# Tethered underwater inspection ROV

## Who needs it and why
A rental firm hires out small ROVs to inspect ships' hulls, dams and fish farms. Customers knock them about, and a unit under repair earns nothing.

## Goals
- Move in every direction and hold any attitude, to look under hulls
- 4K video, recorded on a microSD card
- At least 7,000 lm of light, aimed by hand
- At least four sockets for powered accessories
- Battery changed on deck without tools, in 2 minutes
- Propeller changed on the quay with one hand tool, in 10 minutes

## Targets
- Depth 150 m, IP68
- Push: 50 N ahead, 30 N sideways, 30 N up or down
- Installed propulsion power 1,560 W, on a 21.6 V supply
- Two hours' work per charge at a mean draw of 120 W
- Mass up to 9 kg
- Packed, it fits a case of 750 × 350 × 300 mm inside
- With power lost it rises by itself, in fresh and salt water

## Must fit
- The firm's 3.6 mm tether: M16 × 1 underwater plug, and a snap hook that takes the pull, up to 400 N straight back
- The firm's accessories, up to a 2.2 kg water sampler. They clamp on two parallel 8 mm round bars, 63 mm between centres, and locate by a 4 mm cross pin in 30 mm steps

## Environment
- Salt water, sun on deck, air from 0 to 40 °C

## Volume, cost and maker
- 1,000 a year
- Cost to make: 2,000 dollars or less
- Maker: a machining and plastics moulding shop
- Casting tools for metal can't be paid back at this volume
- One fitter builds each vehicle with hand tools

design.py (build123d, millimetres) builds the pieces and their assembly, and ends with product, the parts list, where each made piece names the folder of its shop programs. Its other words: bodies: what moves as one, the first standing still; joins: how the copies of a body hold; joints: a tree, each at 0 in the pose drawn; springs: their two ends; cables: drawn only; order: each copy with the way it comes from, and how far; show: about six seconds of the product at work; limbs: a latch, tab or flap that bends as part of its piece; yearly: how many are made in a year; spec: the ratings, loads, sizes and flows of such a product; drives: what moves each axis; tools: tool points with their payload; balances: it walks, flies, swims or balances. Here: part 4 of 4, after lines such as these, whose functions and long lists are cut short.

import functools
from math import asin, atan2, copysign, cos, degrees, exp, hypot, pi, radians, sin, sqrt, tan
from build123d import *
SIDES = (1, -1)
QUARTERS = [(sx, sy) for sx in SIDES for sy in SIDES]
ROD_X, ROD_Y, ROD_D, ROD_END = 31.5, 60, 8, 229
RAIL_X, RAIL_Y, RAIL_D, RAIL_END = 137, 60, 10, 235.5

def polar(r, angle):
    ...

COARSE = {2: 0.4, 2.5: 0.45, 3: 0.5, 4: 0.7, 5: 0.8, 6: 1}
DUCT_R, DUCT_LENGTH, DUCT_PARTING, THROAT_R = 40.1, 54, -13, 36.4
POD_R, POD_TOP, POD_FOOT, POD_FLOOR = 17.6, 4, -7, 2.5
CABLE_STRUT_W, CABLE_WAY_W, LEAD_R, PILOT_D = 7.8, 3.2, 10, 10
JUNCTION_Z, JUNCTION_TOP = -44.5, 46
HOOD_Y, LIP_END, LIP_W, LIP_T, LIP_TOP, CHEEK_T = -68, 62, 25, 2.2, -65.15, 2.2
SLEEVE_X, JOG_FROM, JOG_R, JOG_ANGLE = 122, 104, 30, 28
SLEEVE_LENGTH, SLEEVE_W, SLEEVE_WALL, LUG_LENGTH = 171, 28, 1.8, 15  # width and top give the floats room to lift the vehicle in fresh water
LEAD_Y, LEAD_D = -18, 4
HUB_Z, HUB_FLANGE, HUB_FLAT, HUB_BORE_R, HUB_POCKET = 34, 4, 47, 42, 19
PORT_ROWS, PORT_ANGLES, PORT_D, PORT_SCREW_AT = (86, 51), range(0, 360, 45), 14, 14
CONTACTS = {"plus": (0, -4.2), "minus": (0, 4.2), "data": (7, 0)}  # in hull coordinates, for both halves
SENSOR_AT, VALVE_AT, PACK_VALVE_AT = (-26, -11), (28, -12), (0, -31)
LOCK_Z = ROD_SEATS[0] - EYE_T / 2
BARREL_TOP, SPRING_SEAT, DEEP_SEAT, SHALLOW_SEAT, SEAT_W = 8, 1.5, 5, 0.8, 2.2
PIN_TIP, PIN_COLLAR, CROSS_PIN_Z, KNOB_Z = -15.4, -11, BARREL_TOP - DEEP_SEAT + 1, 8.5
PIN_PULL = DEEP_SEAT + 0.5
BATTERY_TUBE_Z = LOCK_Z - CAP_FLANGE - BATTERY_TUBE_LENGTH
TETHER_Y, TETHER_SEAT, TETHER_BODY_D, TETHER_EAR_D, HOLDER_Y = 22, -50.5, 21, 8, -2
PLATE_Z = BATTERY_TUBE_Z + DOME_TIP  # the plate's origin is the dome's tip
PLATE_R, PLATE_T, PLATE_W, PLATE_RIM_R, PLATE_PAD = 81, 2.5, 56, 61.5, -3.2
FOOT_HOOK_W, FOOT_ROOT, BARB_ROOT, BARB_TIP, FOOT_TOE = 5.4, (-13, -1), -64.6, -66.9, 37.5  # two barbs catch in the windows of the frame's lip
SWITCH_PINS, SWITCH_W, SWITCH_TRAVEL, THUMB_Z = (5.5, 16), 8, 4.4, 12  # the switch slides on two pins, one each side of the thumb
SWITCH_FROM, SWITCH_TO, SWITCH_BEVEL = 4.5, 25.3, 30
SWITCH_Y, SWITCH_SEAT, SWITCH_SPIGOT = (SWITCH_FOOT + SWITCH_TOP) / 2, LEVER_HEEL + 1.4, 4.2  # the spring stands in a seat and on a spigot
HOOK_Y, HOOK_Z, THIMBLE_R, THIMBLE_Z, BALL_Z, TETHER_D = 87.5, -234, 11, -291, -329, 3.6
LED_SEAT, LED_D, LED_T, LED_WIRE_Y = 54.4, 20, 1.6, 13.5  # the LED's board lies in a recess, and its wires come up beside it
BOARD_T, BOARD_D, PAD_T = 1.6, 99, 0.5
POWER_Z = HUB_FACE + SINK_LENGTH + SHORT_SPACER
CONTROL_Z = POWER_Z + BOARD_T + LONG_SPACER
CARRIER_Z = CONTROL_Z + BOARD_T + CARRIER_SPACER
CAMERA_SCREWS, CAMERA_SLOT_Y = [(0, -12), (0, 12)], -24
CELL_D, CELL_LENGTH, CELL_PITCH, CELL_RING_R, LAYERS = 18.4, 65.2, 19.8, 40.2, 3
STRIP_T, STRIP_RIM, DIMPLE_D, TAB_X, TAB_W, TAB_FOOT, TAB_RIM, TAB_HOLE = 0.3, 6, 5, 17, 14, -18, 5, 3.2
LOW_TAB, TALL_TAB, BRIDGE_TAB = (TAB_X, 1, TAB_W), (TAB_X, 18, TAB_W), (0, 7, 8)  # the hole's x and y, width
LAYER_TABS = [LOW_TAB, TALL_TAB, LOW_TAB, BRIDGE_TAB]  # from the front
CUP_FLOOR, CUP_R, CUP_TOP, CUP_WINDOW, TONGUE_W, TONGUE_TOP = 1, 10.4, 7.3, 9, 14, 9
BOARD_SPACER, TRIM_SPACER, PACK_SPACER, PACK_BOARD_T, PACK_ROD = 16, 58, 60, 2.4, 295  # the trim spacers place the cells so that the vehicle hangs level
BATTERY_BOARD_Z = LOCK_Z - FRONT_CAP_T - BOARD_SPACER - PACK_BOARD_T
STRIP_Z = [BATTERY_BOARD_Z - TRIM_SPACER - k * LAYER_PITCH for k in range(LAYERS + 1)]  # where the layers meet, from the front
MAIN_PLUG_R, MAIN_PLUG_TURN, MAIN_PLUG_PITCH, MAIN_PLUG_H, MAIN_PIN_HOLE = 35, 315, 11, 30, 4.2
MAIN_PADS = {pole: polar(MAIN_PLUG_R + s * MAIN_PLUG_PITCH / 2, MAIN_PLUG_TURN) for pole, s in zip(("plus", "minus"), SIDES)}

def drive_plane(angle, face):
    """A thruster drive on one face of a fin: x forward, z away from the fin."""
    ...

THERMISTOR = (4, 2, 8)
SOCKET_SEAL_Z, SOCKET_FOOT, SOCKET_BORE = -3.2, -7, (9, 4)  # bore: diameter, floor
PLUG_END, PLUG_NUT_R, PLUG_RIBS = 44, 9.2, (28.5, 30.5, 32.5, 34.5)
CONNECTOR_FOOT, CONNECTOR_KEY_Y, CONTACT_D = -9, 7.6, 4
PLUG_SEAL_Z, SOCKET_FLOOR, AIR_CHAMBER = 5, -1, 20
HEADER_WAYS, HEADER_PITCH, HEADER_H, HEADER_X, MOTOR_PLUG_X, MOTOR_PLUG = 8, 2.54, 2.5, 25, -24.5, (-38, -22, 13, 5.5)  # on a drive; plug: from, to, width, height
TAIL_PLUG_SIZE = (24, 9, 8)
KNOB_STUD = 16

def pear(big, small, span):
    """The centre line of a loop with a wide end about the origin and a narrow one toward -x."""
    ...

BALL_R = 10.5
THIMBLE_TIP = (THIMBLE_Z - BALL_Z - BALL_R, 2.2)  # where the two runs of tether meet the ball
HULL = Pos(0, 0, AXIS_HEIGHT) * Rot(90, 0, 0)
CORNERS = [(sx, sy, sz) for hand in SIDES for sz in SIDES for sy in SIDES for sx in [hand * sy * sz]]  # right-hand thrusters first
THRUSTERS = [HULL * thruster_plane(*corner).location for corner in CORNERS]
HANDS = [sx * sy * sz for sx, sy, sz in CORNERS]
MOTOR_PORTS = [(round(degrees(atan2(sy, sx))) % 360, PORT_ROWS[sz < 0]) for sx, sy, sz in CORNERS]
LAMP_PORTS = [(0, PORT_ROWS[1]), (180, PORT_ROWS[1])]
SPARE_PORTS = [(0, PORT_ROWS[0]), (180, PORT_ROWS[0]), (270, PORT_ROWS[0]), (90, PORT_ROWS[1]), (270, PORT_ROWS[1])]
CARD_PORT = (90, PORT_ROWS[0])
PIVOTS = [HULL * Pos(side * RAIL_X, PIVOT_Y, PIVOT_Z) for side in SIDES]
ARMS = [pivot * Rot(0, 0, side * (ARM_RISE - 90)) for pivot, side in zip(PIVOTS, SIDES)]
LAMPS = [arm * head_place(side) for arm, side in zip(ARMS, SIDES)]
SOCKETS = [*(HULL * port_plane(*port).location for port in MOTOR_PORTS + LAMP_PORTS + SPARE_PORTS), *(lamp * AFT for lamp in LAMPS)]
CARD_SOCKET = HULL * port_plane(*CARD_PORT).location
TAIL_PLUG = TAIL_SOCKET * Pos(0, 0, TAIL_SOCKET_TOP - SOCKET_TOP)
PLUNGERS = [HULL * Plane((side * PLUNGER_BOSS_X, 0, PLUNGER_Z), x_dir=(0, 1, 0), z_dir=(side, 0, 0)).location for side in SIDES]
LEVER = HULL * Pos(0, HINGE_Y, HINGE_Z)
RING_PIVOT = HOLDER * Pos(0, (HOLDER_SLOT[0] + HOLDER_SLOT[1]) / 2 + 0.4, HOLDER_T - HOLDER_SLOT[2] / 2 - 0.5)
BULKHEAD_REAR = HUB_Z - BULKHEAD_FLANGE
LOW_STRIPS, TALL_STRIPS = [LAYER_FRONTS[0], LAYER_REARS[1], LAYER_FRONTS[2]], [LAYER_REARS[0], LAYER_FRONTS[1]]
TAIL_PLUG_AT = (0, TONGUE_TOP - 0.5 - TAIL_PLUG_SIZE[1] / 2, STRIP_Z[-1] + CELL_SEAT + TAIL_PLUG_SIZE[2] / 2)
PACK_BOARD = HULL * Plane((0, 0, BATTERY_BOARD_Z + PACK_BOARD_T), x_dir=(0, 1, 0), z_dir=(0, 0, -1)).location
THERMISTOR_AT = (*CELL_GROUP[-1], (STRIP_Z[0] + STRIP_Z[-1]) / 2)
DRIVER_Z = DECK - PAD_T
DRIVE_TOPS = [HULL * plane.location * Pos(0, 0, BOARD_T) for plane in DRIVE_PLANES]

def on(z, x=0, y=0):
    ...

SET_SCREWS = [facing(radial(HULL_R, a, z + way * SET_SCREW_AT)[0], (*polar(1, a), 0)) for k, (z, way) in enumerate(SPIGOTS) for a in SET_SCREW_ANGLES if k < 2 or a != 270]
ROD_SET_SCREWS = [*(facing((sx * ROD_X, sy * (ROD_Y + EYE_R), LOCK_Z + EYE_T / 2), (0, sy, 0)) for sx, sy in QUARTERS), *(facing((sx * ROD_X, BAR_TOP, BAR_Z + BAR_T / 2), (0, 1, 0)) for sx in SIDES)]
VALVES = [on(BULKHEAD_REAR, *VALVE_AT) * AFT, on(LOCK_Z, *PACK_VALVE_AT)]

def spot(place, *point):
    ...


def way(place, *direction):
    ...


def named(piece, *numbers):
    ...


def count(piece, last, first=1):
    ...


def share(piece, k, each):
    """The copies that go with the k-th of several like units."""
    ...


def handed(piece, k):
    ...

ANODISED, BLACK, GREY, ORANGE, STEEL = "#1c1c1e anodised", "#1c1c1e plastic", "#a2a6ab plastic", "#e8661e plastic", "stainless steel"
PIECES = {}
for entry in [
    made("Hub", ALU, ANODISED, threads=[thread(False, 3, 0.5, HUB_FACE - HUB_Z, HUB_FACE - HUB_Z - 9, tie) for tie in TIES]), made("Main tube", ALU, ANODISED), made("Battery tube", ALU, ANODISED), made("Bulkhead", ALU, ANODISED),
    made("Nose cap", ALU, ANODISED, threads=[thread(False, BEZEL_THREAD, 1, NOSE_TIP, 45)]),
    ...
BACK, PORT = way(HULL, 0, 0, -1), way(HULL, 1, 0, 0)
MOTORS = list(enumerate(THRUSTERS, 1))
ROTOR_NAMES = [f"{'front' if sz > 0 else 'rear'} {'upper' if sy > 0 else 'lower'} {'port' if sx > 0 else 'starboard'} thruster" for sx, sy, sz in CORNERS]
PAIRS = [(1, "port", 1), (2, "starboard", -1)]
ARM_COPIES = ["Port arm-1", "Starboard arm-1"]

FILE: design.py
BODIES = {
    "hull": ["Hub-1"],
    **{ROTOR_NAMES[k - 1]: [handed("propeller", k), *(f"{p}-{k}" for p in ("Rotor hub", "Magnet ring", "Shaft", "Thrust washer", "Shaft clip")), *share("Propeller screw", k, 3)] for k, _ in MOTORS},
    **{f"{name} lamp": [ARM_COPIES[k - 1], *(f"{p}-{k}" for p in ("Arm float", "Lamp body", "Head screw", "Lamp back", "Back seal", "Driver pad", "Lamp driver", "LED", "Reflector", "Lamp window", "Lamp window seal", "Lamp gasket", "Lamp bezel")),
                        *share("Trim ring", k, 2), *share("Driver screw", k, 2), *(f"{p}-{k + 15}" for p in ("Socket", "Socket seal", "Mouth seal")),
                        *share("Socket screw", k + 15, 2), f"Plug-{k + 10}"] for k, name, _ in PAIRS},
    **{f"{name} lamp knob": [f"{p}-{k}" for p in ("Wing knob", "Spring washer", "Knob washer")] for k, name, _ in PAIRS},
    **{f"{name} battery knob": [f"{p}-{k}" for p in ("Lock pin", "Cross pin", "Lock knob", "Knob pin")] for k, name, _ in PAIRS},
    "battery": [*(f"{p}-1" for p in ("Battery tube", "Battery front cap", "Tail cap", "Battery plug", "Battery plug seal", "Battery board", "Tether socket", "Tail connector", "Pressure plate", "Ring holder", "Holder screw")),
                "Connector seal-2", "Relief valve-2", "Valve seal-2", "Socket seal-19", "Mouth seal-18", "Plug-13", *count("Connector screw", 6, 4), *count("Tube seal", 8, 5), *count("Tube set screw", 14, 9), *count("Nut", 10, 5), *count("Tab screw", 4),
                *count("Pack spacer", 2 * LAYERS), *count("Cell carrier", LAYERS), *count("Cell holder", LAYERS), *count("Cell", 24), "Cell bridge-1", "Thermistor-1",
                *(c for hand in ("Right", "Left") for c in (*count(f"{hand} strip", len(LOW_STRIPS)), *count(f"{hand} tall strip", len(TALL_STRIPS)))),
                *(c for p in ("Battery shoe", "Guide screw", "Tether screw", "Pack rod", "Board spacer", "Trim spacer", "Hinge pin") for c in count(p, 2))],
    "lever": ["Lock lever-1", *count("Switch pin", 2), "Switch spring-1"],
    "switch": ["Slide switch-1"],
    "pull ring": ["Pull ring-1"],
    "hook": ["Snap hook-1", "Thimble-1", "Tether ball-1"],
}


def layer_strips(k, side):
    """The strips on the front and the rear ends of a group of cells; a front strip lies turned over."""
    front, rear = ("Left", "Right")[::side]
    return [(f"{front} strip-1", f"{rear} tall strip-1"), (f"{front} tall strip-2", f"{rear} strip-2"), (f"{front} strip-3", "Cell bridge-1")][k - 1]


JOINS = [
    *(join for k, _ in MOTORS for join in (
        *([bush, f"Motor base-{k}", "press"] for bush in share("Bush", k, 2)), [f"Stator-{k}", f"Motor base-{k}", "glue"], [f"Shaft-{k}", f"Rotor hub-{k}", "press"],
        [f"Magnet ring-{k}", f"Rotor hub-{k}", "glue"], [f"Lead junction-{k}", handed("duct", k), "glue"])),
    *(join for k in (1, 2) for join in ([f"Pivot sleeve-{k}", f"Lamp support-{k}", "overmould"], [f"Cross pin-{k}", f"Lock pin-{k}", "press"], [f"Knob pin-{k}", f"Lock pin-{k}", "press"],
                                        [f"Hinge pin-{k}", "Pressure plate-1", "press"], [f"Switch pin-{k}", "Lock lever-1", "press"],
                                        [f"LED-{k}", f"Lamp body-{k}", "glue"], [f"Reflector-{k}", f"Lamp body-{k}", "glue"], [f"Nose float-{k}", "Nose cap-1", "glue"])),
    *([f"{shell} sleeve-{k}", f"Rail-{k}", "clamp"] for k in range(1, 5) for shell in ("Outer", "Inner")),
    *([f"Arm float-{k}", arm, "glue"] for k, arm in enumerate(ARM_COPIES, 1)), ["Thermistor-1", "Cell-12", "glue"], ["Tail connector-1", f"Cell holder-{LAYERS}", "glue"],
    # A laser welds the dimples to the cells while a layer is still free at both ends
    *([f"Cell-{n + 1}", strip, "weld"] for n in range(24) for strip in layer_strips(n // 8 + 1, SIDES[n // 4 % 2])),
    *(join for k, _ in MOTORS for join in ([f"Motor connector-{k}", f"Drive board-{k}", "solder"], [f"Drive header-{k}", f"Drive board-{k}", "solder"], [f"Drive socket-{k}", "Power board-1", "solder"])),
    ["Main connector-1", "Power board-1", "solder"], ["Module pad-1", "Video encoder-1", "glue"], ["Module pad-2", "Tether modem-1", "glue"],
    ["Stack connector-1", "Power board-1", "solder"],  # its upper half is soldered to the control board, and plugs in with it
    ["Video encoder-1", "Control board-1", "solder"], ["Tether modem-1", "Control board-1", "solder"],
    ["Thimble-1", "Snap hook-1", "linked"],
    ["Thimble-1", "Tether ball-1", "tie"],  # the ball clamps both runs of the tether, whose loop holds the thimble against it
]
KNOB_TURNS, LAMP_LIFT, LAMP_RANGE, LEVER_OPEN, HOOK_UP, FOOT_OPEN = 8, 1, (-45, 112), 85, 60, 4
KNOB_LOOSE = 360 * LAMP_LIFT / COARSE[5]
JOINTS = [
    *({"name": name, "type": "hinge", "on": "hull", "moves": name, "at": spot(place), "axis": way(place, 0, 0, hand)} for name, place, hand in zip(ROTOR_NAMES, THRUSTERS, HANDS)),
    *(joint for k, name, side in PAIRS for joint in (
        {"name": f"{name} lamp knob", "type": "screw", "on": "hull", "moves": f"{name} lamp knob", "at": spot(PIVOTS[k - 1]), "axis": BACK, "pitch": 0.8, "range": [0, 360 * KNOB_TURNS], "comes_out": True},
        {"name": f"{name} lamp", "type": "turn-slide", "on": "hull", "moves": f"{name} lamp", "at": spot(PIVOTS[k - 1]), "axis": BACK,
         "range": {"slide": [0, LAMP_LIFT], "turn": sorted(-side * angle for angle in LAMP_RANGE)}, "after": {f"{name} lamp knob": KNOB_LOOSE, f"{name} lamp.slide": LAMP_LIFT}, "holds_by": [ARM_COPIES[k - 1], f"Lamp support-{k}"]},
        # Pulled out, a battery knob turns all round and has a seat every quarter turn; one quarter is listed
        {"name": f"{name} battery knob", "type": "turn-slide", "on": "hull", "moves": f"{name} battery knob", "at": spot(PLUNGERS[k - 1]), "axis": way(PLUNGERS[k - 1], 0, 0, 1),
         "range": {"slide": [0, PIN_PULL], "turn": [0, 90]}, "after": {f"{name} battery knob.slide": PIN_PULL}, "holds_by": [f"Cross pin-{k}", f"Lock barrel-{k}"]})),
    {"name": "hook", "type": "hinge", "on": "hull", "moves": "hook", "at": spot(HULL, 0, HOOK_Y, HOOK_Z), "axis": PORT, "slack": True, "holds_by": "load"},
    {"name": "battery", "type": "slide", "on": "hull", "moves": "battery", "at": spot(HULL), "axis": BACK, "range": [0, 330], "comes_out": True,
     "after": {"hook": HOOK_UP, "switch": SWITCH_TRAVEL, "lever": LEVER_OPEN, "foot": FOOT_OPEN, **{f"{name} battery knob.slide": PIN_PULL for _, name, _ in PAIRS}}},
    {"name": "lever", "type": "hinge", "on": "battery", "moves": "lever", "at": spot(LEVER), "axis": way(HULL, -1, 0, 0), "range": [0, LEVER_OPEN], "after": {"hook": HOOK_UP, "switch": SWITCH_TRAVEL}, "holds_by": "hand"},
    {"name": "switch", "type": "slide", "on": "lever", "moves": "switch", "at": spot(LEVER), "axis": BACK, "range": [0, SWITCH_TRAVEL]},
    {"name": "pull ring", "type": "hinge", "on": "battery", "moves": "pull ring", "at": spot(RING_PIVOT), "axis": PORT, "slack": True},
]
SPRINGS = [
    *({"copy": f"Lock spring-{k}", "from": ["hull", spot(PLUNGERS[k - 1], 0, 0, SPRING_SEAT)], "to": [f"{name} battery knob", spot(PLUNGERS[k - 1], 0, 0, PIN_COLLAR)]} for k, name, _ in PAIRS),
    {"copy": "Switch spring-1", "from": ["lever", spot(LEVER, 0, SWITCH_Y, SWITCH_SEAT)], "to": ["switch", spot(LEVER, 0, SWITCH_Y, SWITCH_FROM)]},
]


def cable(d, finish, corners, bodies=("hull",), place=HULL, bend=3.6):
    """A cable along straight runs between corners, bent at each to a radius of some diameters; the last body named takes the remaining corners."""
    points = [Vector(spot(place, *c)) if place else Vector(c) for c in corners]
    owner = lambda k: bodies[min(k, len(bodies) - 1)]
    runs = [(b - a).normalized() for a, b in zip(points, points[1:])]
    through = [(owner(0), points[0], runs[0])]
    for k, (before, after) in enumerate(zip(runs, runs[1:]), 1):
        reach = bend * d * tan(radians(before.get_angle(after)) / 2)
        through += [(owner(k), points[k] - before * reach, before), (owner(k), points[k] + after * reach, after)]
    through.append((owner(len(runs)), points[-1], runs[-1]))
    kept = [p for k, p in enumerate(through) if k in (0, len(through) - 1) or (p[1] - through[k - 1][1]).length > 0.3]
    return {"d": d, "finish": finish, "through": [[body, [round(v, 2) for v in p], [round(v, 4) for v in run]] for body, p, run in kept]}


def in_hull(place, *point):
    return tuple((HULL.inverse() * place * Pos(*point)).position)


RUBBER, RED, BLUE = "black rubber", "#b3261e plastic", "#2456a6 plastic"
SLOT_X = [SLEEVE_X - LEAD_D / 2 - 0.2, SLEEVE_X + LEAD_D / 2 + 0.2]  # thruster lead, lamp lead
SLOT_Y = RAIL_Y + LEAD_Y
SENSOR_PLUG_AT, DATA_PLUG_AT = polar(35, 225), polar(35, 45)
PACK_PADS = {"minus": (-12, 22), "plus": (-19, -30), "out plus": CONTACTS["plus"][::-1], "out minus": CONTACTS["minus"][::-1],
             "data": (-37, 18), "tether": (-24, 33), "balance": (38, 0), "thermistor": (8, -12)}  # on the battery board, whose x is the hull's y
PACK_LEAD_X = 30  # the tether's lead runs outside the tabs
LAMP_PLUG_Y, LED_PAD_X, LED_PAD_Y = -10, 1.1, 8  # in the head


def port_plug_at(angle, station):
    """Where a port's lead plugs into the power board: beside a fin, in the next quarter of the heat sink."""
    return tuple(Vector((31, 13.5) if station == PORT_ROWS[0] else (13.5, 31)).rotate(Axis.Z, angle))[:2]


TAIL_D, TAIL_PITCH, TAIL_SIDES = 1.8, 1.15, (-0.55, 0.85, -0.55)  # three cores of 1 mm2, staggered and potted in the strut's channel


def motor_tail(place, layer):
    """A core from the stator's neck, over the pod's floor and along the strut, then down the duct to the junction."""
    s = layer * TAIL_PITCH
    rise, fall = LEAD_R + TAIL_PITCH - s, DUCT_R + 1.6 + s
    corners = [(rise, POD_FOOT), (rise, 1.4 + 1.5 * s), (fall, -11.2 + 0.7 * s), (fall, JUNCTION_Z + 8)]
    return cable(TAIL_D, RUBBER, [(TAIL_SIDES[layer], *c) for c in corners], place=place, bend=3.05 + s / TAIL_D)


# The inner leads of the front and the rear thrusters, 108 and 136 long, lie in service loops in the hub: the heat sink can stand 50 up its tie rods,
# where the motor plugs are 42 clear of the hub and open to the side
MOTOR_LOOPS = {1: (31, [(24, 15, 63), (5, 37, 67), (19, 26, 101)]), -1: (16, [(-1, 36, 57), (-14, 34, 77), (32, 10, 80)])}  # radius of the first bend, further corners in the upper port quarter


def thruster_cables(k):
    (sx, sy, sz), place, (angle, station) = CORNERS[k], THRUSTERS[k], MOTOR_PORTS[k]
    x, y, z = (abs(v) for v in in_hull(place, 0, JUNCTION_TOP, JUNCTION_Z))
    mouth = (*polar(HUB_FLAT + PLUG_END, 45), station)
    if sz > 0:
        lead = [mouth, (78, 78, station), (129, 69, 103), (129, 69, 150), (x + 2, y + 5, z - 16), (x, y, z)]
    else:
        lead = [mouth, (77, 77, station), (91, 52, 110), (SLOT_X[0], SLOT_Y, 110), (SLOT_X[0], SLOT_Y, -100), (129, 55, -142), (129, 60, -168), (x + 12, y + 6, 6 - z), (x, y, -z)]
    drive = drive_plane(angle - 45 * sz, sz)
    plug = drive.from_local_coords((MOTOR_PLUG[0], 0, BOARD_T + MOTOR_PLUG[3] / 2))
    r, loop = MOTOR_LOOPS[sz]
    inward = [(*polar(r, angle), station), *(tuple(Vector(corner).rotate(Axis.Z, angle - 45)) for corner in loop)]
    inner = [(*polar(HUB_FLAT + SOCKET_FOOT, angle), station), *inward, (plug.X, plug.Y, plug.Z - 9), tuple(plug)]
    return [*(motor_tail(place, layer) for layer in range(3)), cable(LEAD_D, RUBBER, [(sx * c[0], sy * c[1], c[2]) for c in lead]), cable(3.2, BLUE, inner, bend=3.05)]


def port_cable(angle, station):
    (r, turn), end = (29, 97) if station == PORT_ROWS[0] else (21, 90), port_plug_at(angle, station)
    return cable(2.5, BLUE, [(*polar(HUB_FLAT + SOCKET_FOOT, angle), station), (*polar(r, angle), station), (*polar(r, angle), turn), (*end, 113), (*end, POWER_Z)], bend=3.1)


def inlet_cable(d, finish, start, plug, end=POWER_Z):
    """From the bulkhead along the hub's axis, and out into a quarter of the heat sink."""
    return cable(d, finish, [(*start, BULKHEAD_REAR - CONNECTOR_FOOT + AIR_CHAMBER), (*start, 98), (*plug, 148), (*plug, end)])


def lamp_cables(k, name, side):
    """The inner lead has a loop, so that it is plugged in before the back is screwed on round it; the socket is pushed home last."""
    lamp, body, board = LAMPS[k - 1], f"{name} lamp", DRIVER_Z - BOARD_T
    fixed = [(SLOT_X[1], SLOT_Y, 114), (SLOT_X[1], SLOT_Y, 56), (111, 0, PORT_ROWS[1]), (HUB_FLAT + PLUG_END, 0, PORT_ROWS[1])]
    lead = [in_hull(lamp, 0, 0, -PLUG_END), in_hull(lamp, 0, 0, -PLUG_END - 30), *((side * x, y, z) for x, y, z in fixed)]
    loop = [(0, 0, -SOCKET_FOOT), (0, 0, 17), (17, 0, 19), (14, 16, 21), (-14, 16, 24), (-17, LAMP_PLUG_Y, 27), (0, LAMP_PLUG_Y, 30), (0, LAMP_PLUG_Y, board)]
    wire = [(LED_PAD_Y, board - 0.6), (LED_WIRE_Y, board - 0.6), (LED_WIRE_Y, LED_SEAT + LED_T + 0.6), (LED_PAD_Y, LED_SEAT + LED_T + 0.6)]
    return [cable(LEAD_D, RUBBER, lead, (body, body, "hull")), cable(2.5, BLUE, loop, (body,), lamp, 3.1),
            *(cable(1.2, finish, [(s * LED_PAD_X, *c) for c in wire], (body,), lamp, 3.05) for s, finish in zip(SIDES, (RUBBER, RED)))]


def tether():
    span, half = THIMBLE_TIP
    plug_end, turn = in_hull(TAIL_PLUG, 0, 0, PLUG_END)[2], (HOOK_Y - half - TETHER_Y) / 2
    loop = pear(THIMBLE_R, half, span).edges()[0]
    stations = [("battery", (TETHER_Y, plug_end), (0, -1)), ("battery", (TETHER_Y, plug_end - 14), (0, -1)), ("battery", (TETHER_Y + turn, plug_end - 14 - turn), (1, 0)),
                ("hook", (HOOK_Y - half, plug_end - 14), (0, 1)), ("hook", (HOOK_Y - half, BALL_Z + BALL_R - 1), (0, 1)),
                *(("hook", (HOOK_Y + (loop @ t).Y, THIMBLE_Z + (loop @ t).X), (-(loop % t).Y, -(loop % t).X)) for t in (1, 0.83, 0.67, 0.5, 0.33, 0.17, 0)),
                ("hook", (HOOK_Y + half, BALL_Z + BALL_R - 1), (0, -1)), ("hook", (HOOK_Y + half, BALL_Z - 90), (0, -1))]
    return {"d": TETHER_D, "finish": ORANGE, "through": [[body, spot(HULL, 0, *p), way(HULL, 0, *run)] for body, p, run in stations]}


def pack_cables():
    pad = lambda name, dx=0, rise=PACK_BOARD_T: in_hull(PACK_BOARD, PACK_PADS[name][0], PACK_PADS[name][1] + dx, rise)
    aft = lambda point, z: (*point[:2], z)
    front, plug, socket = STRIP_Z[0], LOCK_Z + CONNECTOR_FOOT, BATTERY_TUBE_Z + TETHER_SEAT - SOCKET_FOOT
    taps = [(side * LAYER_TABS[k][0], LAYER_TABS[k][1] + TAB_RIM, STRIP_Z[k]) for side, k in ((1, 1), (1, 2), (1, 3), (-1, 2), (-1, 1))]
    x, y, z = THERMISTOR_AT
    y, z = y + (CELL_D + THERMISTOR[1]) / 2, z + THERMISTOR[2] / 2
    half, (_, *tail), data = TAIL_PLUG_SIZE[0] / 2, TAIL_PLUG_AT, pad("data", rise=-2)
    pole = lambda name, side: [(side * TAB_X, LOW_TAB[1], front), (side * TAB_X, LOW_TAB[1], front + 12), aft(pad(name), BATTERY_BOARD_Z - 12), pad(name)]
    runs = [(4, RUBBER, pole("minus", 1)), (4, RED, pole("plus", -1)),
            # The tether socket's lead has a loop that lets the tail cap stand 90 off while it is plugged in
            (3.6, BLUE, [(0, TETHER_Y, socket), (0, TETHER_Y, tail[1] + 50), (-PACK_LEAD_X, TETHER_Y, tail[1] + 50), (-PACK_LEAD_X, *tail), (-half, *tail)]),
            (3.6, BLUE, [(half, *tail), (PACK_LEAD_X, *tail), (PACK_LEAD_X, TETHER_Y, tail[1] + 50), (PACK_LEAD_X, TETHER_Y, front + 5), aft(pad("tether"), BATTERY_BOARD_Z - 16), pad("tether")]),
            *((4, finish, [pad(name, rise=0), aft(pad(name), plug)]) for name, finish in (("out plus", RED), ("out minus", RUBBER))),
            (2, BLUE, [(*CONTACTS["data"], plug), (*CONTACTS["data"], data[2]), (data[0], data[1] + 14, data[2]), data]),
            *((1, BLUE, [(tap, top, at), (tap, top + 8, at), aft(pad("balance", dx), at + 25), pad("balance", dx)]) for (tap, top, at), dx in zip(taps, (4, 2, 0, -2, -4))),
            *((0.8, RUBBER, [(x + dx, y, z), (x + dx, y, z + 3), (dx, TONGUE_TOP + 3, z + 20), (dx, TONGUE_TOP + 3, front + 5), aft(pad("thermistor", dx), BATTERY_BOARD_Z - 16), pad("thermistor", dx)]) for dx in (-0.75, 0.75))]
    return [cable(d, finish, corners, ("battery",), bend=3.1) for d, finish, corners in runs]


# Rails of the supply. Pack: 6S4P, 21.6 V (25.2 full), through an 80 A fuse and the cut-off switches of the battery board, the blind-mate plug,
#   two 6 mm2 leads and the main connector to the power board. The controller shares out 72 A for seconds and 40 A beyond, lamps and ports counted,
#   and less as the pack's thermistor passes 50 C. From the power board: pack voltage to the eight drives (9 A each, held by their shunts, 15 A fuses);
#   through a 2.5 A fuse each to the two lamp drivers (1.6 A, a regulated 2.5 A to the LED); through the ports' switch and a 4 A fuse to serial port 3 (50 W); 15 V 3 A, switched and shared,
#   through a 4 A fuse each to the network ports (40 W) and a 3 A fuse each to serial ports 1 and 2 (30 W); 5 V 3 A to control board, encoder, camera and card reader; 3.3 V 2 A on the control board to processor,
#   attitude sensors, modem and depth sensor.
# On and off: the hand controller puts 12 V on the tether's pair. That wakes the battery board, which boots its monitor, sees that the pack is home,
#   charges the vehicle's capacitors through 20 ohms and closes its switches. Without it, or out of the vehicle, the battery's plug is dead.
# Each thruster: drive board, motor connector, three-core lead to its hub socket, plug and lead to the junction, three tails to the stator. No brakes, no encoders.
#   Its throttle line runs at 3.3 V from the control board through the power board, and is held low on the drive.
# The battery board reads five taps and a thermistor on the middle cells, and reports through an optocoupler; its charge switches also part it from a charger.
# Lamps, drives and motors shed their heat to the water; in air a thermistor turns each lamp down.
# Stop: the hand controller's lock button or a lost link takes the signal from all drives; its power switch, or a fault, cuts the pack.
CABLES = [
    *(c for k in range(8) for c in thruster_cables(k)),
    *(port_cable(*port) for port in [*LAMP_PORTS, *SPARE_PORTS, CARD_PORT]),
    *(c for pair in PAIRS for c in lamp_cables(*pair)),
    *(inlet_cable(4, finish, CONTACTS[pole], MAIN_PADS[pole], POWER_Z - MAIN_PLUG_H) for pole, finish in (("plus", RED), ("minus", RUBBER))),
    inlet_cable(2, BLUE, CONTACTS["data"], DATA_PLUG_AT),
    cable(2, BLUE, [(*SENSOR_AT, BULKHEAD_REAR + 10), (*SENSOR_AT, 58), (-9, -6, 80), (-9, -6, 104), (*SENSOR_PLUG_AT, 148), (*SENSOR_PLUG_AT, POWER_Z)]),
    cable(0.5, "#c98a2b plastic", [(0, CAMERA_SLOT_Y, CONTROL_Z + BOARD_T), (0, CAMERA_SLOT_Y, CARRIER_Z + 8), (0, -16, CARRIER_Z + 8)], bend=6),
    *pack_cables(),
    tether(),
]


def put(copies, place=None, direction=(0, 0, 1), travel=30, **more):
    """A step of the assembly: copies, or a group built aside, come in along a direction of a place."""
    step = {"put": [copies] if isinstance(copies, str) else list(copies), **more}
    return {**step, "from": way(place, *direction), "travel": travel} if place else step


def moved(copies, place, *moves):
    """A step with several straight moves, listed from its place outward."""
    return put(copies, path=[way(place, *move) for move in moves])


def group(name, *steps):
    return {"group": name, "steps": list(steps)}


REARWARD = (0, 0, -1)


def thruster_steps(k, place):
    name, bushes = f"thruster {k}", share("Bush", k, 2)
    return [group(f"rotor {k}", put(f"Rotor hub-{k}"), put(f"Shaft-{k}", place), put(f"Magnet ring-{k}", place, travel=40)),
            group(name, put(f"Motor base-{k}"), put(f"Stator-{k}", place, REARWARD), put(bushes[0], place), put(bushes[1], place, REARWARD), put(f"@rotor {k}", place, REARWARD, 40),
                  put(f"Thrust washer-{k}", place, travel=10), put(f"Shaft clip-{k}", place, (-1, 0, 0)), put(handed("duct", k), place, travel=60), put(f"Motor cap-{k}", place), put(share("Pod screw", k, 3), place, travel=45),
                  put(handed("propeller", k), place, REARWARD, 50), put(share("Propeller screw", k, 3), place, REARWARD, 35), put(f"Lead junction-{k}", place, (0, 1, 0)))]


def frame_steps(sz, frame):
    own = [k for k, _ in MOTORS if CORNERS[k - 1][2] == sz]
    steps = [step for k in own for step in (put(f"@thruster {k}", path=[way(THRUSTERS[k - 1], 0, 0, -16), way(HULL, -14 * CORNERS[k - 1][0], 0, -18 * sz), way(HULL, 0, 0, -80 * sz)]), put(share("Ear screw", k, 3), HULL, (0, 0, -sz), 70))]
    return [*(step for k in own for step in thruster_steps(k, THRUSTERS[k - 1])), group(frame.lower(), put(f"{frame}-1"), *steps)]


def socket_group(n, copy=None, seal=None):
    place = [*SOCKETS, CARD_SOCKET][n - 1]
    return group(f"socket {n}", put(copy or f"Socket-{n}"), put(f"Socket seal-{n}", place, REARWARD, 10), put(seal or f"Mouth seal-{n}", place, travel=10))


def socket_steps(n):
    place = [*SOCKETS, CARD_SOCKET][n - 1]
    return [put(f"@socket {n}", place), put(share("Socket screw", n, 2), place)]


def set_screw_steps(first, last):
    return [put(f"Tube set screw-{n}", SET_SCREWS[n - 1], travel=10) for n in range(first, last + 1)]


def lamp_steps(k, name, side):
    lamp, n, pivot = LAMPS[k - 1], k + 15, PIVOTS[k - 1]
    return [socket_group(n), group(f"{name} arm", put(ARM_COPIES[k - 1]), put(f"Arm float-{k}", ARMS[k - 1], (0, 1, 0), 60)),
            group(f"{name} lamp back", put(f"Lamp back-{k}"), put(f"Back seal-{k}", lamp)),
            group(f"{name} lamp", put(f"Lamp body-{k}"), put(share("Trim ring", k, 2), lamp), put(f"Driver pad-{k}", lamp, REARWARD, 55), put(f"Lamp driver-{k}", lamp, REARWARD, 55),
                  put(share("Driver screw", k, 2), lamp, REARWARD, 60), put(f"@{name} lamp back", lamp, REARWARD), *socket_steps(n),
                  *(put(f"{p}-{k}", lamp) for p in ("LED", "Reflector", "Lamp window seal", "Lamp window", "Lamp gasket", "Lamp bezel")),
                  put(f"@{name} arm", ARMS[k - 1], (0, -1, 0), 40), put(f"Head screw-{k}", lamp, (0, -1, 0), 40)),
            group(f"{name} pivot", put(f"Pivot sleeve-{k}"), put(f"Lamp support-{k}", pivot)),  # the support is moulded round the sleeve
            put(f"@{name} pivot", pivot, (0, 1, 0), 50), put(share("Support screw", k, 2), pivot, (0, 1, 0), 50),
            moved(f"@{name} lamp", ARMS[k - 1], (0, 0, -3), (0, 90, 0)),
            group(f"{name} knob", put(f"Wing knob-{k}"), put(f"Spring washer-{k}", pivot), put(f"Knob washer-{k}", pivot)),
            moved(f"@{name} knob", pivot, (0, 0, -KNOB_STUD - 2), (0, 60, 0)), put(f"Plug-{k + 10}", lamp, REARWARD)]


def plunger_steps(k, name, side):
    place = PLUNGERS[k - 1]
    return [group(f"{name} plunger", put(f"Lock pin-{k}"), put(f"Lock spring-{k}", place), put(f"Lock barrel-{k}", place), put(f"Cross pin-{k}", place, (1, 0, 0), 15),
                  put(f"Lock knob-{k}", place, travel=12), put(f"Knob pin-{k}", place, (1, 0, 0), 15)),
            put(f"@{name} plunger", place, travel=100)]


def layer_steps(k):
    """Eight cells between carrier and holder, with the strips on both ends."""
    fronts, rears = zip(*(layer_strips(k, side) for side in SIDES))
    more = {2: [put("Thermistor-1", HULL, (0, 1, 0), 10)], LAYERS: [put("Tail connector-1", HULL, (0, 1, 0), 20)]}
    return group(f"cell layer {k}", put(f"Cell holder-{k}"), put(share("Cell", k, 8), HULL, travel=70), put(share("Pack spacer", k, 2), HULL, travel=70), put(f"Cell carrier-{k}", HULL, travel=10),
                 put(fronts, HULL, travel=10), put(dict.fromkeys(rears), HULL, REARWARD, 10), *more.get(k, []))


def next_layer_steps(k):
    """A layer goes onto the rods behind the k-th; an insulated driver of 6 reaches the screws between them from behind, above its rear tabs or beside the bridge's."""
    return [put(f"@cell layer {k + 1}", HULL, REARWARD, PACK_ROD), moved(share("Tab screw", k, 2), HULL, (0, 0, -12), (0, 70, 0)), moved(share("Nut", k + 3, 2), HULL, (0, 0, 8), (0, 70, 0))]


def end_steps(k, direction):
    """The battery's connector and a relief valve go into the bulkhead, and into the battery's front cap."""
    return [put(f"@connector {k}", HULL, direction, 40), put(share("Connector screw", k, 3), HULL, direction), put(f"@valve {k}", HULL, direction)]


def sleeve_steps(k, sx, sy):
    shells = [group(f"{shell} sleeve {k}", put(f"{shell.title()} sleeve-{k}"), put(f"Float-{2 * k - first}", HULL, (sx - 2 * sx * first, 0, 0), 16)) for shell, first in (("outer", 1), ("inner", 0))]
    return [*shells, put(f"@outer sleeve {k}", HULL, (sx, 0, 0)), moved(f"@inner sleeve {k}", HULL, (-7 * sx, 0, 0), (0, 70 * sy, 0)), moved(share("Sleeve screw", k, 3), HULL, (-(SLEEVE_W / 2 + 7) * sx, 0, 0), (0, 70 * sy, 0))]


ORDER = [
    put("Hub-1"), put(named("Tube seal", 1, 2), HULL),
    *(step for n in range(1, 16) for step in (socket_group(n), *socket_steps(n))), socket_group(18, "Card socket-1", "Card seal-1"), *socket_steps(18),
    group("connector 1", put("Battery socket-1"), put("Connector seal-1", HULL)), group("sensor", put("Depth sensor-1"), put("Sensor seal-1", HULL)),
    *(group(f"valve {k}", put(f"Relief valve-{k}"), put(f"Valve seal-{k}", place, REARWARD)) for k, place in enumerate(VALVES, 1)),
    group("bulkhead", put("Bulkhead-1"), put(count("Bulkhead seal", 2), HULL), *end_steps(1, REARWARD), put("@sensor", HULL, REARWARD)),
    put("@bulkhead", HULL, REARWARD, 40), put(count("Bulkhead screw", 8), HULL, REARWARD), put("Lock collar-1", HULL, REARWARD), put(count("Collar screw", 4), HULL, REARWARD),
    *(group(f"drive {k}", put(f"Drive board-{k}"), put([f"Motor connector-{k}", f"Drive header-{k}"], top, travel=10)) for k, top in enumerate(DRIVE_TOPS, 1)),
    group("drives", put("Heat sink-1"), *(step for k, top in enumerate(DRIVE_TOPS, 1) for step in (
        *(moved(copy, top, (0, 0, 2), (80, 0, 0)) for copy in (f"Thermal pad-{k}", f"@drive {k}")), put(share("Drive screw", k, 2), top, travel=55)))),
    # The heat sink is held 50 short of the hub while the eight motor leads are plugged in; their loops then fold into the bore
    put(count("Tie rod", 4), HULL), put("@drives", HULL, travel=120), put(count("Short spacer", 4), HULL, travel=50),
    group("power", put("Power board-1"), put("Stack connector-1", HULL), put([*count("Drive socket", 8), "Main connector-1"], HULL, REARWARD)), put("@power", HULL, travel=75), put(count("Long spacer", 4), HULL, travel=45),
    group("controller", put("Control board-1"), put(["Video encoder-1", "Tether modem-1"], HULL), put(count("Module pad", 2), HULL)), put("@controller", HULL), put(count("Carrier spacer", 4), HULL),
    group("camera", put("Camera carrier-1"), put("Camera-1", HULL), put(count("Camera screw", 2), HULL, REARWARD)), put("@camera", HULL), put(count("Nut", 4), HULL, travel=45),
    put("Main tube-1", HULL, travel=160), *set_screw_steps(1, 4),
    group("nose", put("Nose cap-1"), put(named("Tube seal", 3, 4), HULL, REARWARD), *(put(f"{p}-1", HULL) for p in ("Window seal", "Camera window", "Window gasket", "Camera bezel")), put(count("Nose float", 2), HULL, travel=50)),
    put("@nose", HULL, travel=65), *set_screw_steps(5, 8),
    put(count("Rod", 4), HULL, REARWARD, 510), put("Tether eye-1", HULL, REARWARD), put("Battery guide-1", HULL, REARWARD),
    *frame_steps(1, "Front frame"), put("@front frame", HULL, travel=100), put(count("Rod screw", 4), HULL, travel=60), put(count("Rail", 4), HULL, REARWARD, 60),
    *frame_steps(-1, "Rear frame"), put("@rear frame", HULL, REARWARD, 60), put(count("Rod screw", 8, 5), HULL, REARWARD, 60),
    *(put(named("Rail screw", k, k + 4), HULL, (sx, 0, 0), 20) for k, (sx, sy) in enumerate(QUARTERS, 1)),
    *(put(f"Rod set screw-{k}", place, travel=35) for k, place in enumerate(ROD_SET_SCREWS[:4], 1)),
    *(put(f"Plug-{n}", SOCKETS[n - 1], travel=14) for n in range(1, 11)), *(put(f"Port cap-{n}", SOCKETS[n + 9], travel=40) for n in range(1, 6)), put("Card cover-1", CARD_SOCKET),
    *(step for k, quarter in enumerate(QUARTERS, 1) for step in sleeve_steps(k, *quarter)),
    *(step for pair in PAIRS for step in lamp_steps(*pair)),
    *(layer_steps(k) for k in range(1, LAYERS + 1)),
    group("connector 2", put("Battery plug-1"), put("Battery plug seal-1", HULL), put("Connector seal-2", HULL, REARWARD)),

    group("tether socket", put("Tether socket-1"), put("Socket seal-19", HULL), put("Mouth seal-18", HULL, REARWARD)),
    group("tail", put("Tail cap-1"), put(named("Tube seal", 7, 8), HULL), put("@tether socket", HULL, REARWARD), put(count("Tether screw", 2), HULL, REARWARD)),
    group("battery", put("Battery front cap-1"), put(named("Tube seal", 5, 6), HULL, REARWARD), *end_steps(2, (0, 0, 1)), put(count("Pack rod", 2), HULL, REARWARD),
          *(put(copies, HULL, REARWARD, PACK_ROD + 10) for copies in (count("Board spacer", 2), "Battery board-1", count("Trim spacer", 2), "@cell layer 1")),
          *(step for k in range(1, LAYERS) for step in next_layer_steps(k)), put(named("Nut", 5, 6), HULL, REARWARD),
          put("Battery tube-1", HULL, REARWARD, 305), put("@tail", HULL, REARWARD, 55), *set_screw_steps(9, 14), put(count("Battery shoe", 2), HULL, (0, -1, 0)), put(count("Guide screw", 2), HULL, (0, -1, 0)),
          put("Pressure plate-1", HULL, REARWARD, 60), put("Pull ring-1", HULL, REARWARD), put("Ring holder-1", HULL, REARWARD), put("Holder screw-1", HULL, REARWARD)),
    put("@battery", HULL, REARWARD, 330), *(step for pair in PAIRS for step in plunger_steps(*pair)),
    group("lever", put("Lock lever-1"), put("Slide switch-1", HULL, (0, -1, 0)), put("Switch spring-1", HULL, (0, -1, 0)), put(count("Switch pin", 2), HULL, (1, 0, 0), 50)),
    # The tether eye is slid forward on its rods while the lever goes on
    put("@lever", HULL, (0, 1, 0), 40, aside={"Tether eye-1": way(HULL, 0, 0, 5)}), *(moved(f"Hinge pin-{k}", HULL, (22 * side, 0, 0), (0, 40, 0)) for k, _, side in PAIRS),
    put(count("Rod set screw", 6, 5), HULL, (0, 1, 0), 35),
    # Only the hook's gate opens: it is clipped into the eye, and takes the thimble; the ball's halves are then screwed round the tether
    put("Plug-13", TAIL_PLUG), put("Snap hook-1", in_place="opened"), put("Thimble-1", in_place="opened"), put("Tether ball-1", HULL, REARWARD),
]


def thrust(turns, surge=0, sway=0, heave=0, yaw=0):
    """Each propeller's share of a move of the vehicle, added to the turns it has made."""
    for name, (sx, sy, sz) in zip(ROTOR_NAMES, CORNERS):
        turns[name] = turns.get(name, 0) + 720 * (surge * sz - sway * sx + heave * sy - yaw * sx * sz)
    return dict(turns)


TURNS = {}
both = lambda joint, value: {f"{name} {joint}": value for _, name, _ in PAIRS}
SHOW = [
    {"move": both("lamp knob", KNOB_LOOSE), "seconds": 0.4}, {"move": both("lamp.slide", LAMP_LIFT), "seconds": 0.1},
    {"move": {f"{name} lamp.turn": -side * (LAMP_RANGE[1] - 15) for _, name, side in PAIRS}, "seconds": 0.8}, {"move": both("lamp.turn", 0), "seconds": 0.8},
    {"move": both("lamp.slide", 0), "seconds": 0.1}, {"move": both("lamp knob", 0), "seconds": 0.4}, {"light": True, "seconds": 0.3},
    *({"move": thrust(TURNS, **move), "seconds": 0.9, "steady": True} for move in (dict(heave=-1), dict(surge=1.5), dict(sway=1), dict(yaw=1))),
]

product = {
    "name": "CHASING inspection ROV",
    "yearly": 1000,
    "pieces": PIECES,
    "bodies": BODIES,
    "joins": JOINS,
    "joints": JOINTS,
    "limbs": [{"name": "foot", "of": "Pressure plate-1", "box": [[-PLATE_W, HOOD_Y - 2, -10], [PLATE_W, FOOT_ROOT[0], 40]], "at": spot(on(PLATE_Z), 0, *FOOT_ROOT), "axis": way(HULL, -1, 0, 0), "range": [0, FOOT_OPEN]}],
    "springs": SPRINGS,
    "drives": [{"joint": name, "by": [f"Stator-{k}", f"Magnet ring-{k}"], "rated": 0.15, "peak": 0.35, "speed": 4200 * 6, "brake": False} for k, name in enumerate(ROTOR_NAMES, 1)],
    "tools": [{"on": "Rod-2", "at": spot(HULL, 0, -ROD_Y, -60), "payload_kg": 2.2}],
    # It swims: with its leads, its boards' copper and parts and 0.60 litres of foam, 7.80 kg displace 7.91 litres, and it lies nearly level, with the centre of buoyancy 1.4 above the centre of mass.
    # It rises by itself in fresh water and in the sea, where the lower sleeve floats (42 g of lift each) come out to trim
    "balances": True,
    "cables": CABLES,
    "order": ORDER,
    "show": SHOW,
    "spec": {"grams": 8000, "volts": 21.6, "watts": 1560, "ip": 68, "loads": [{"on": "Tether eye-1", "newtons": 400, "way": BACK, "at": spot(HULL, 0, HOOK_Y, HOOK_Z - 3)}]},
}
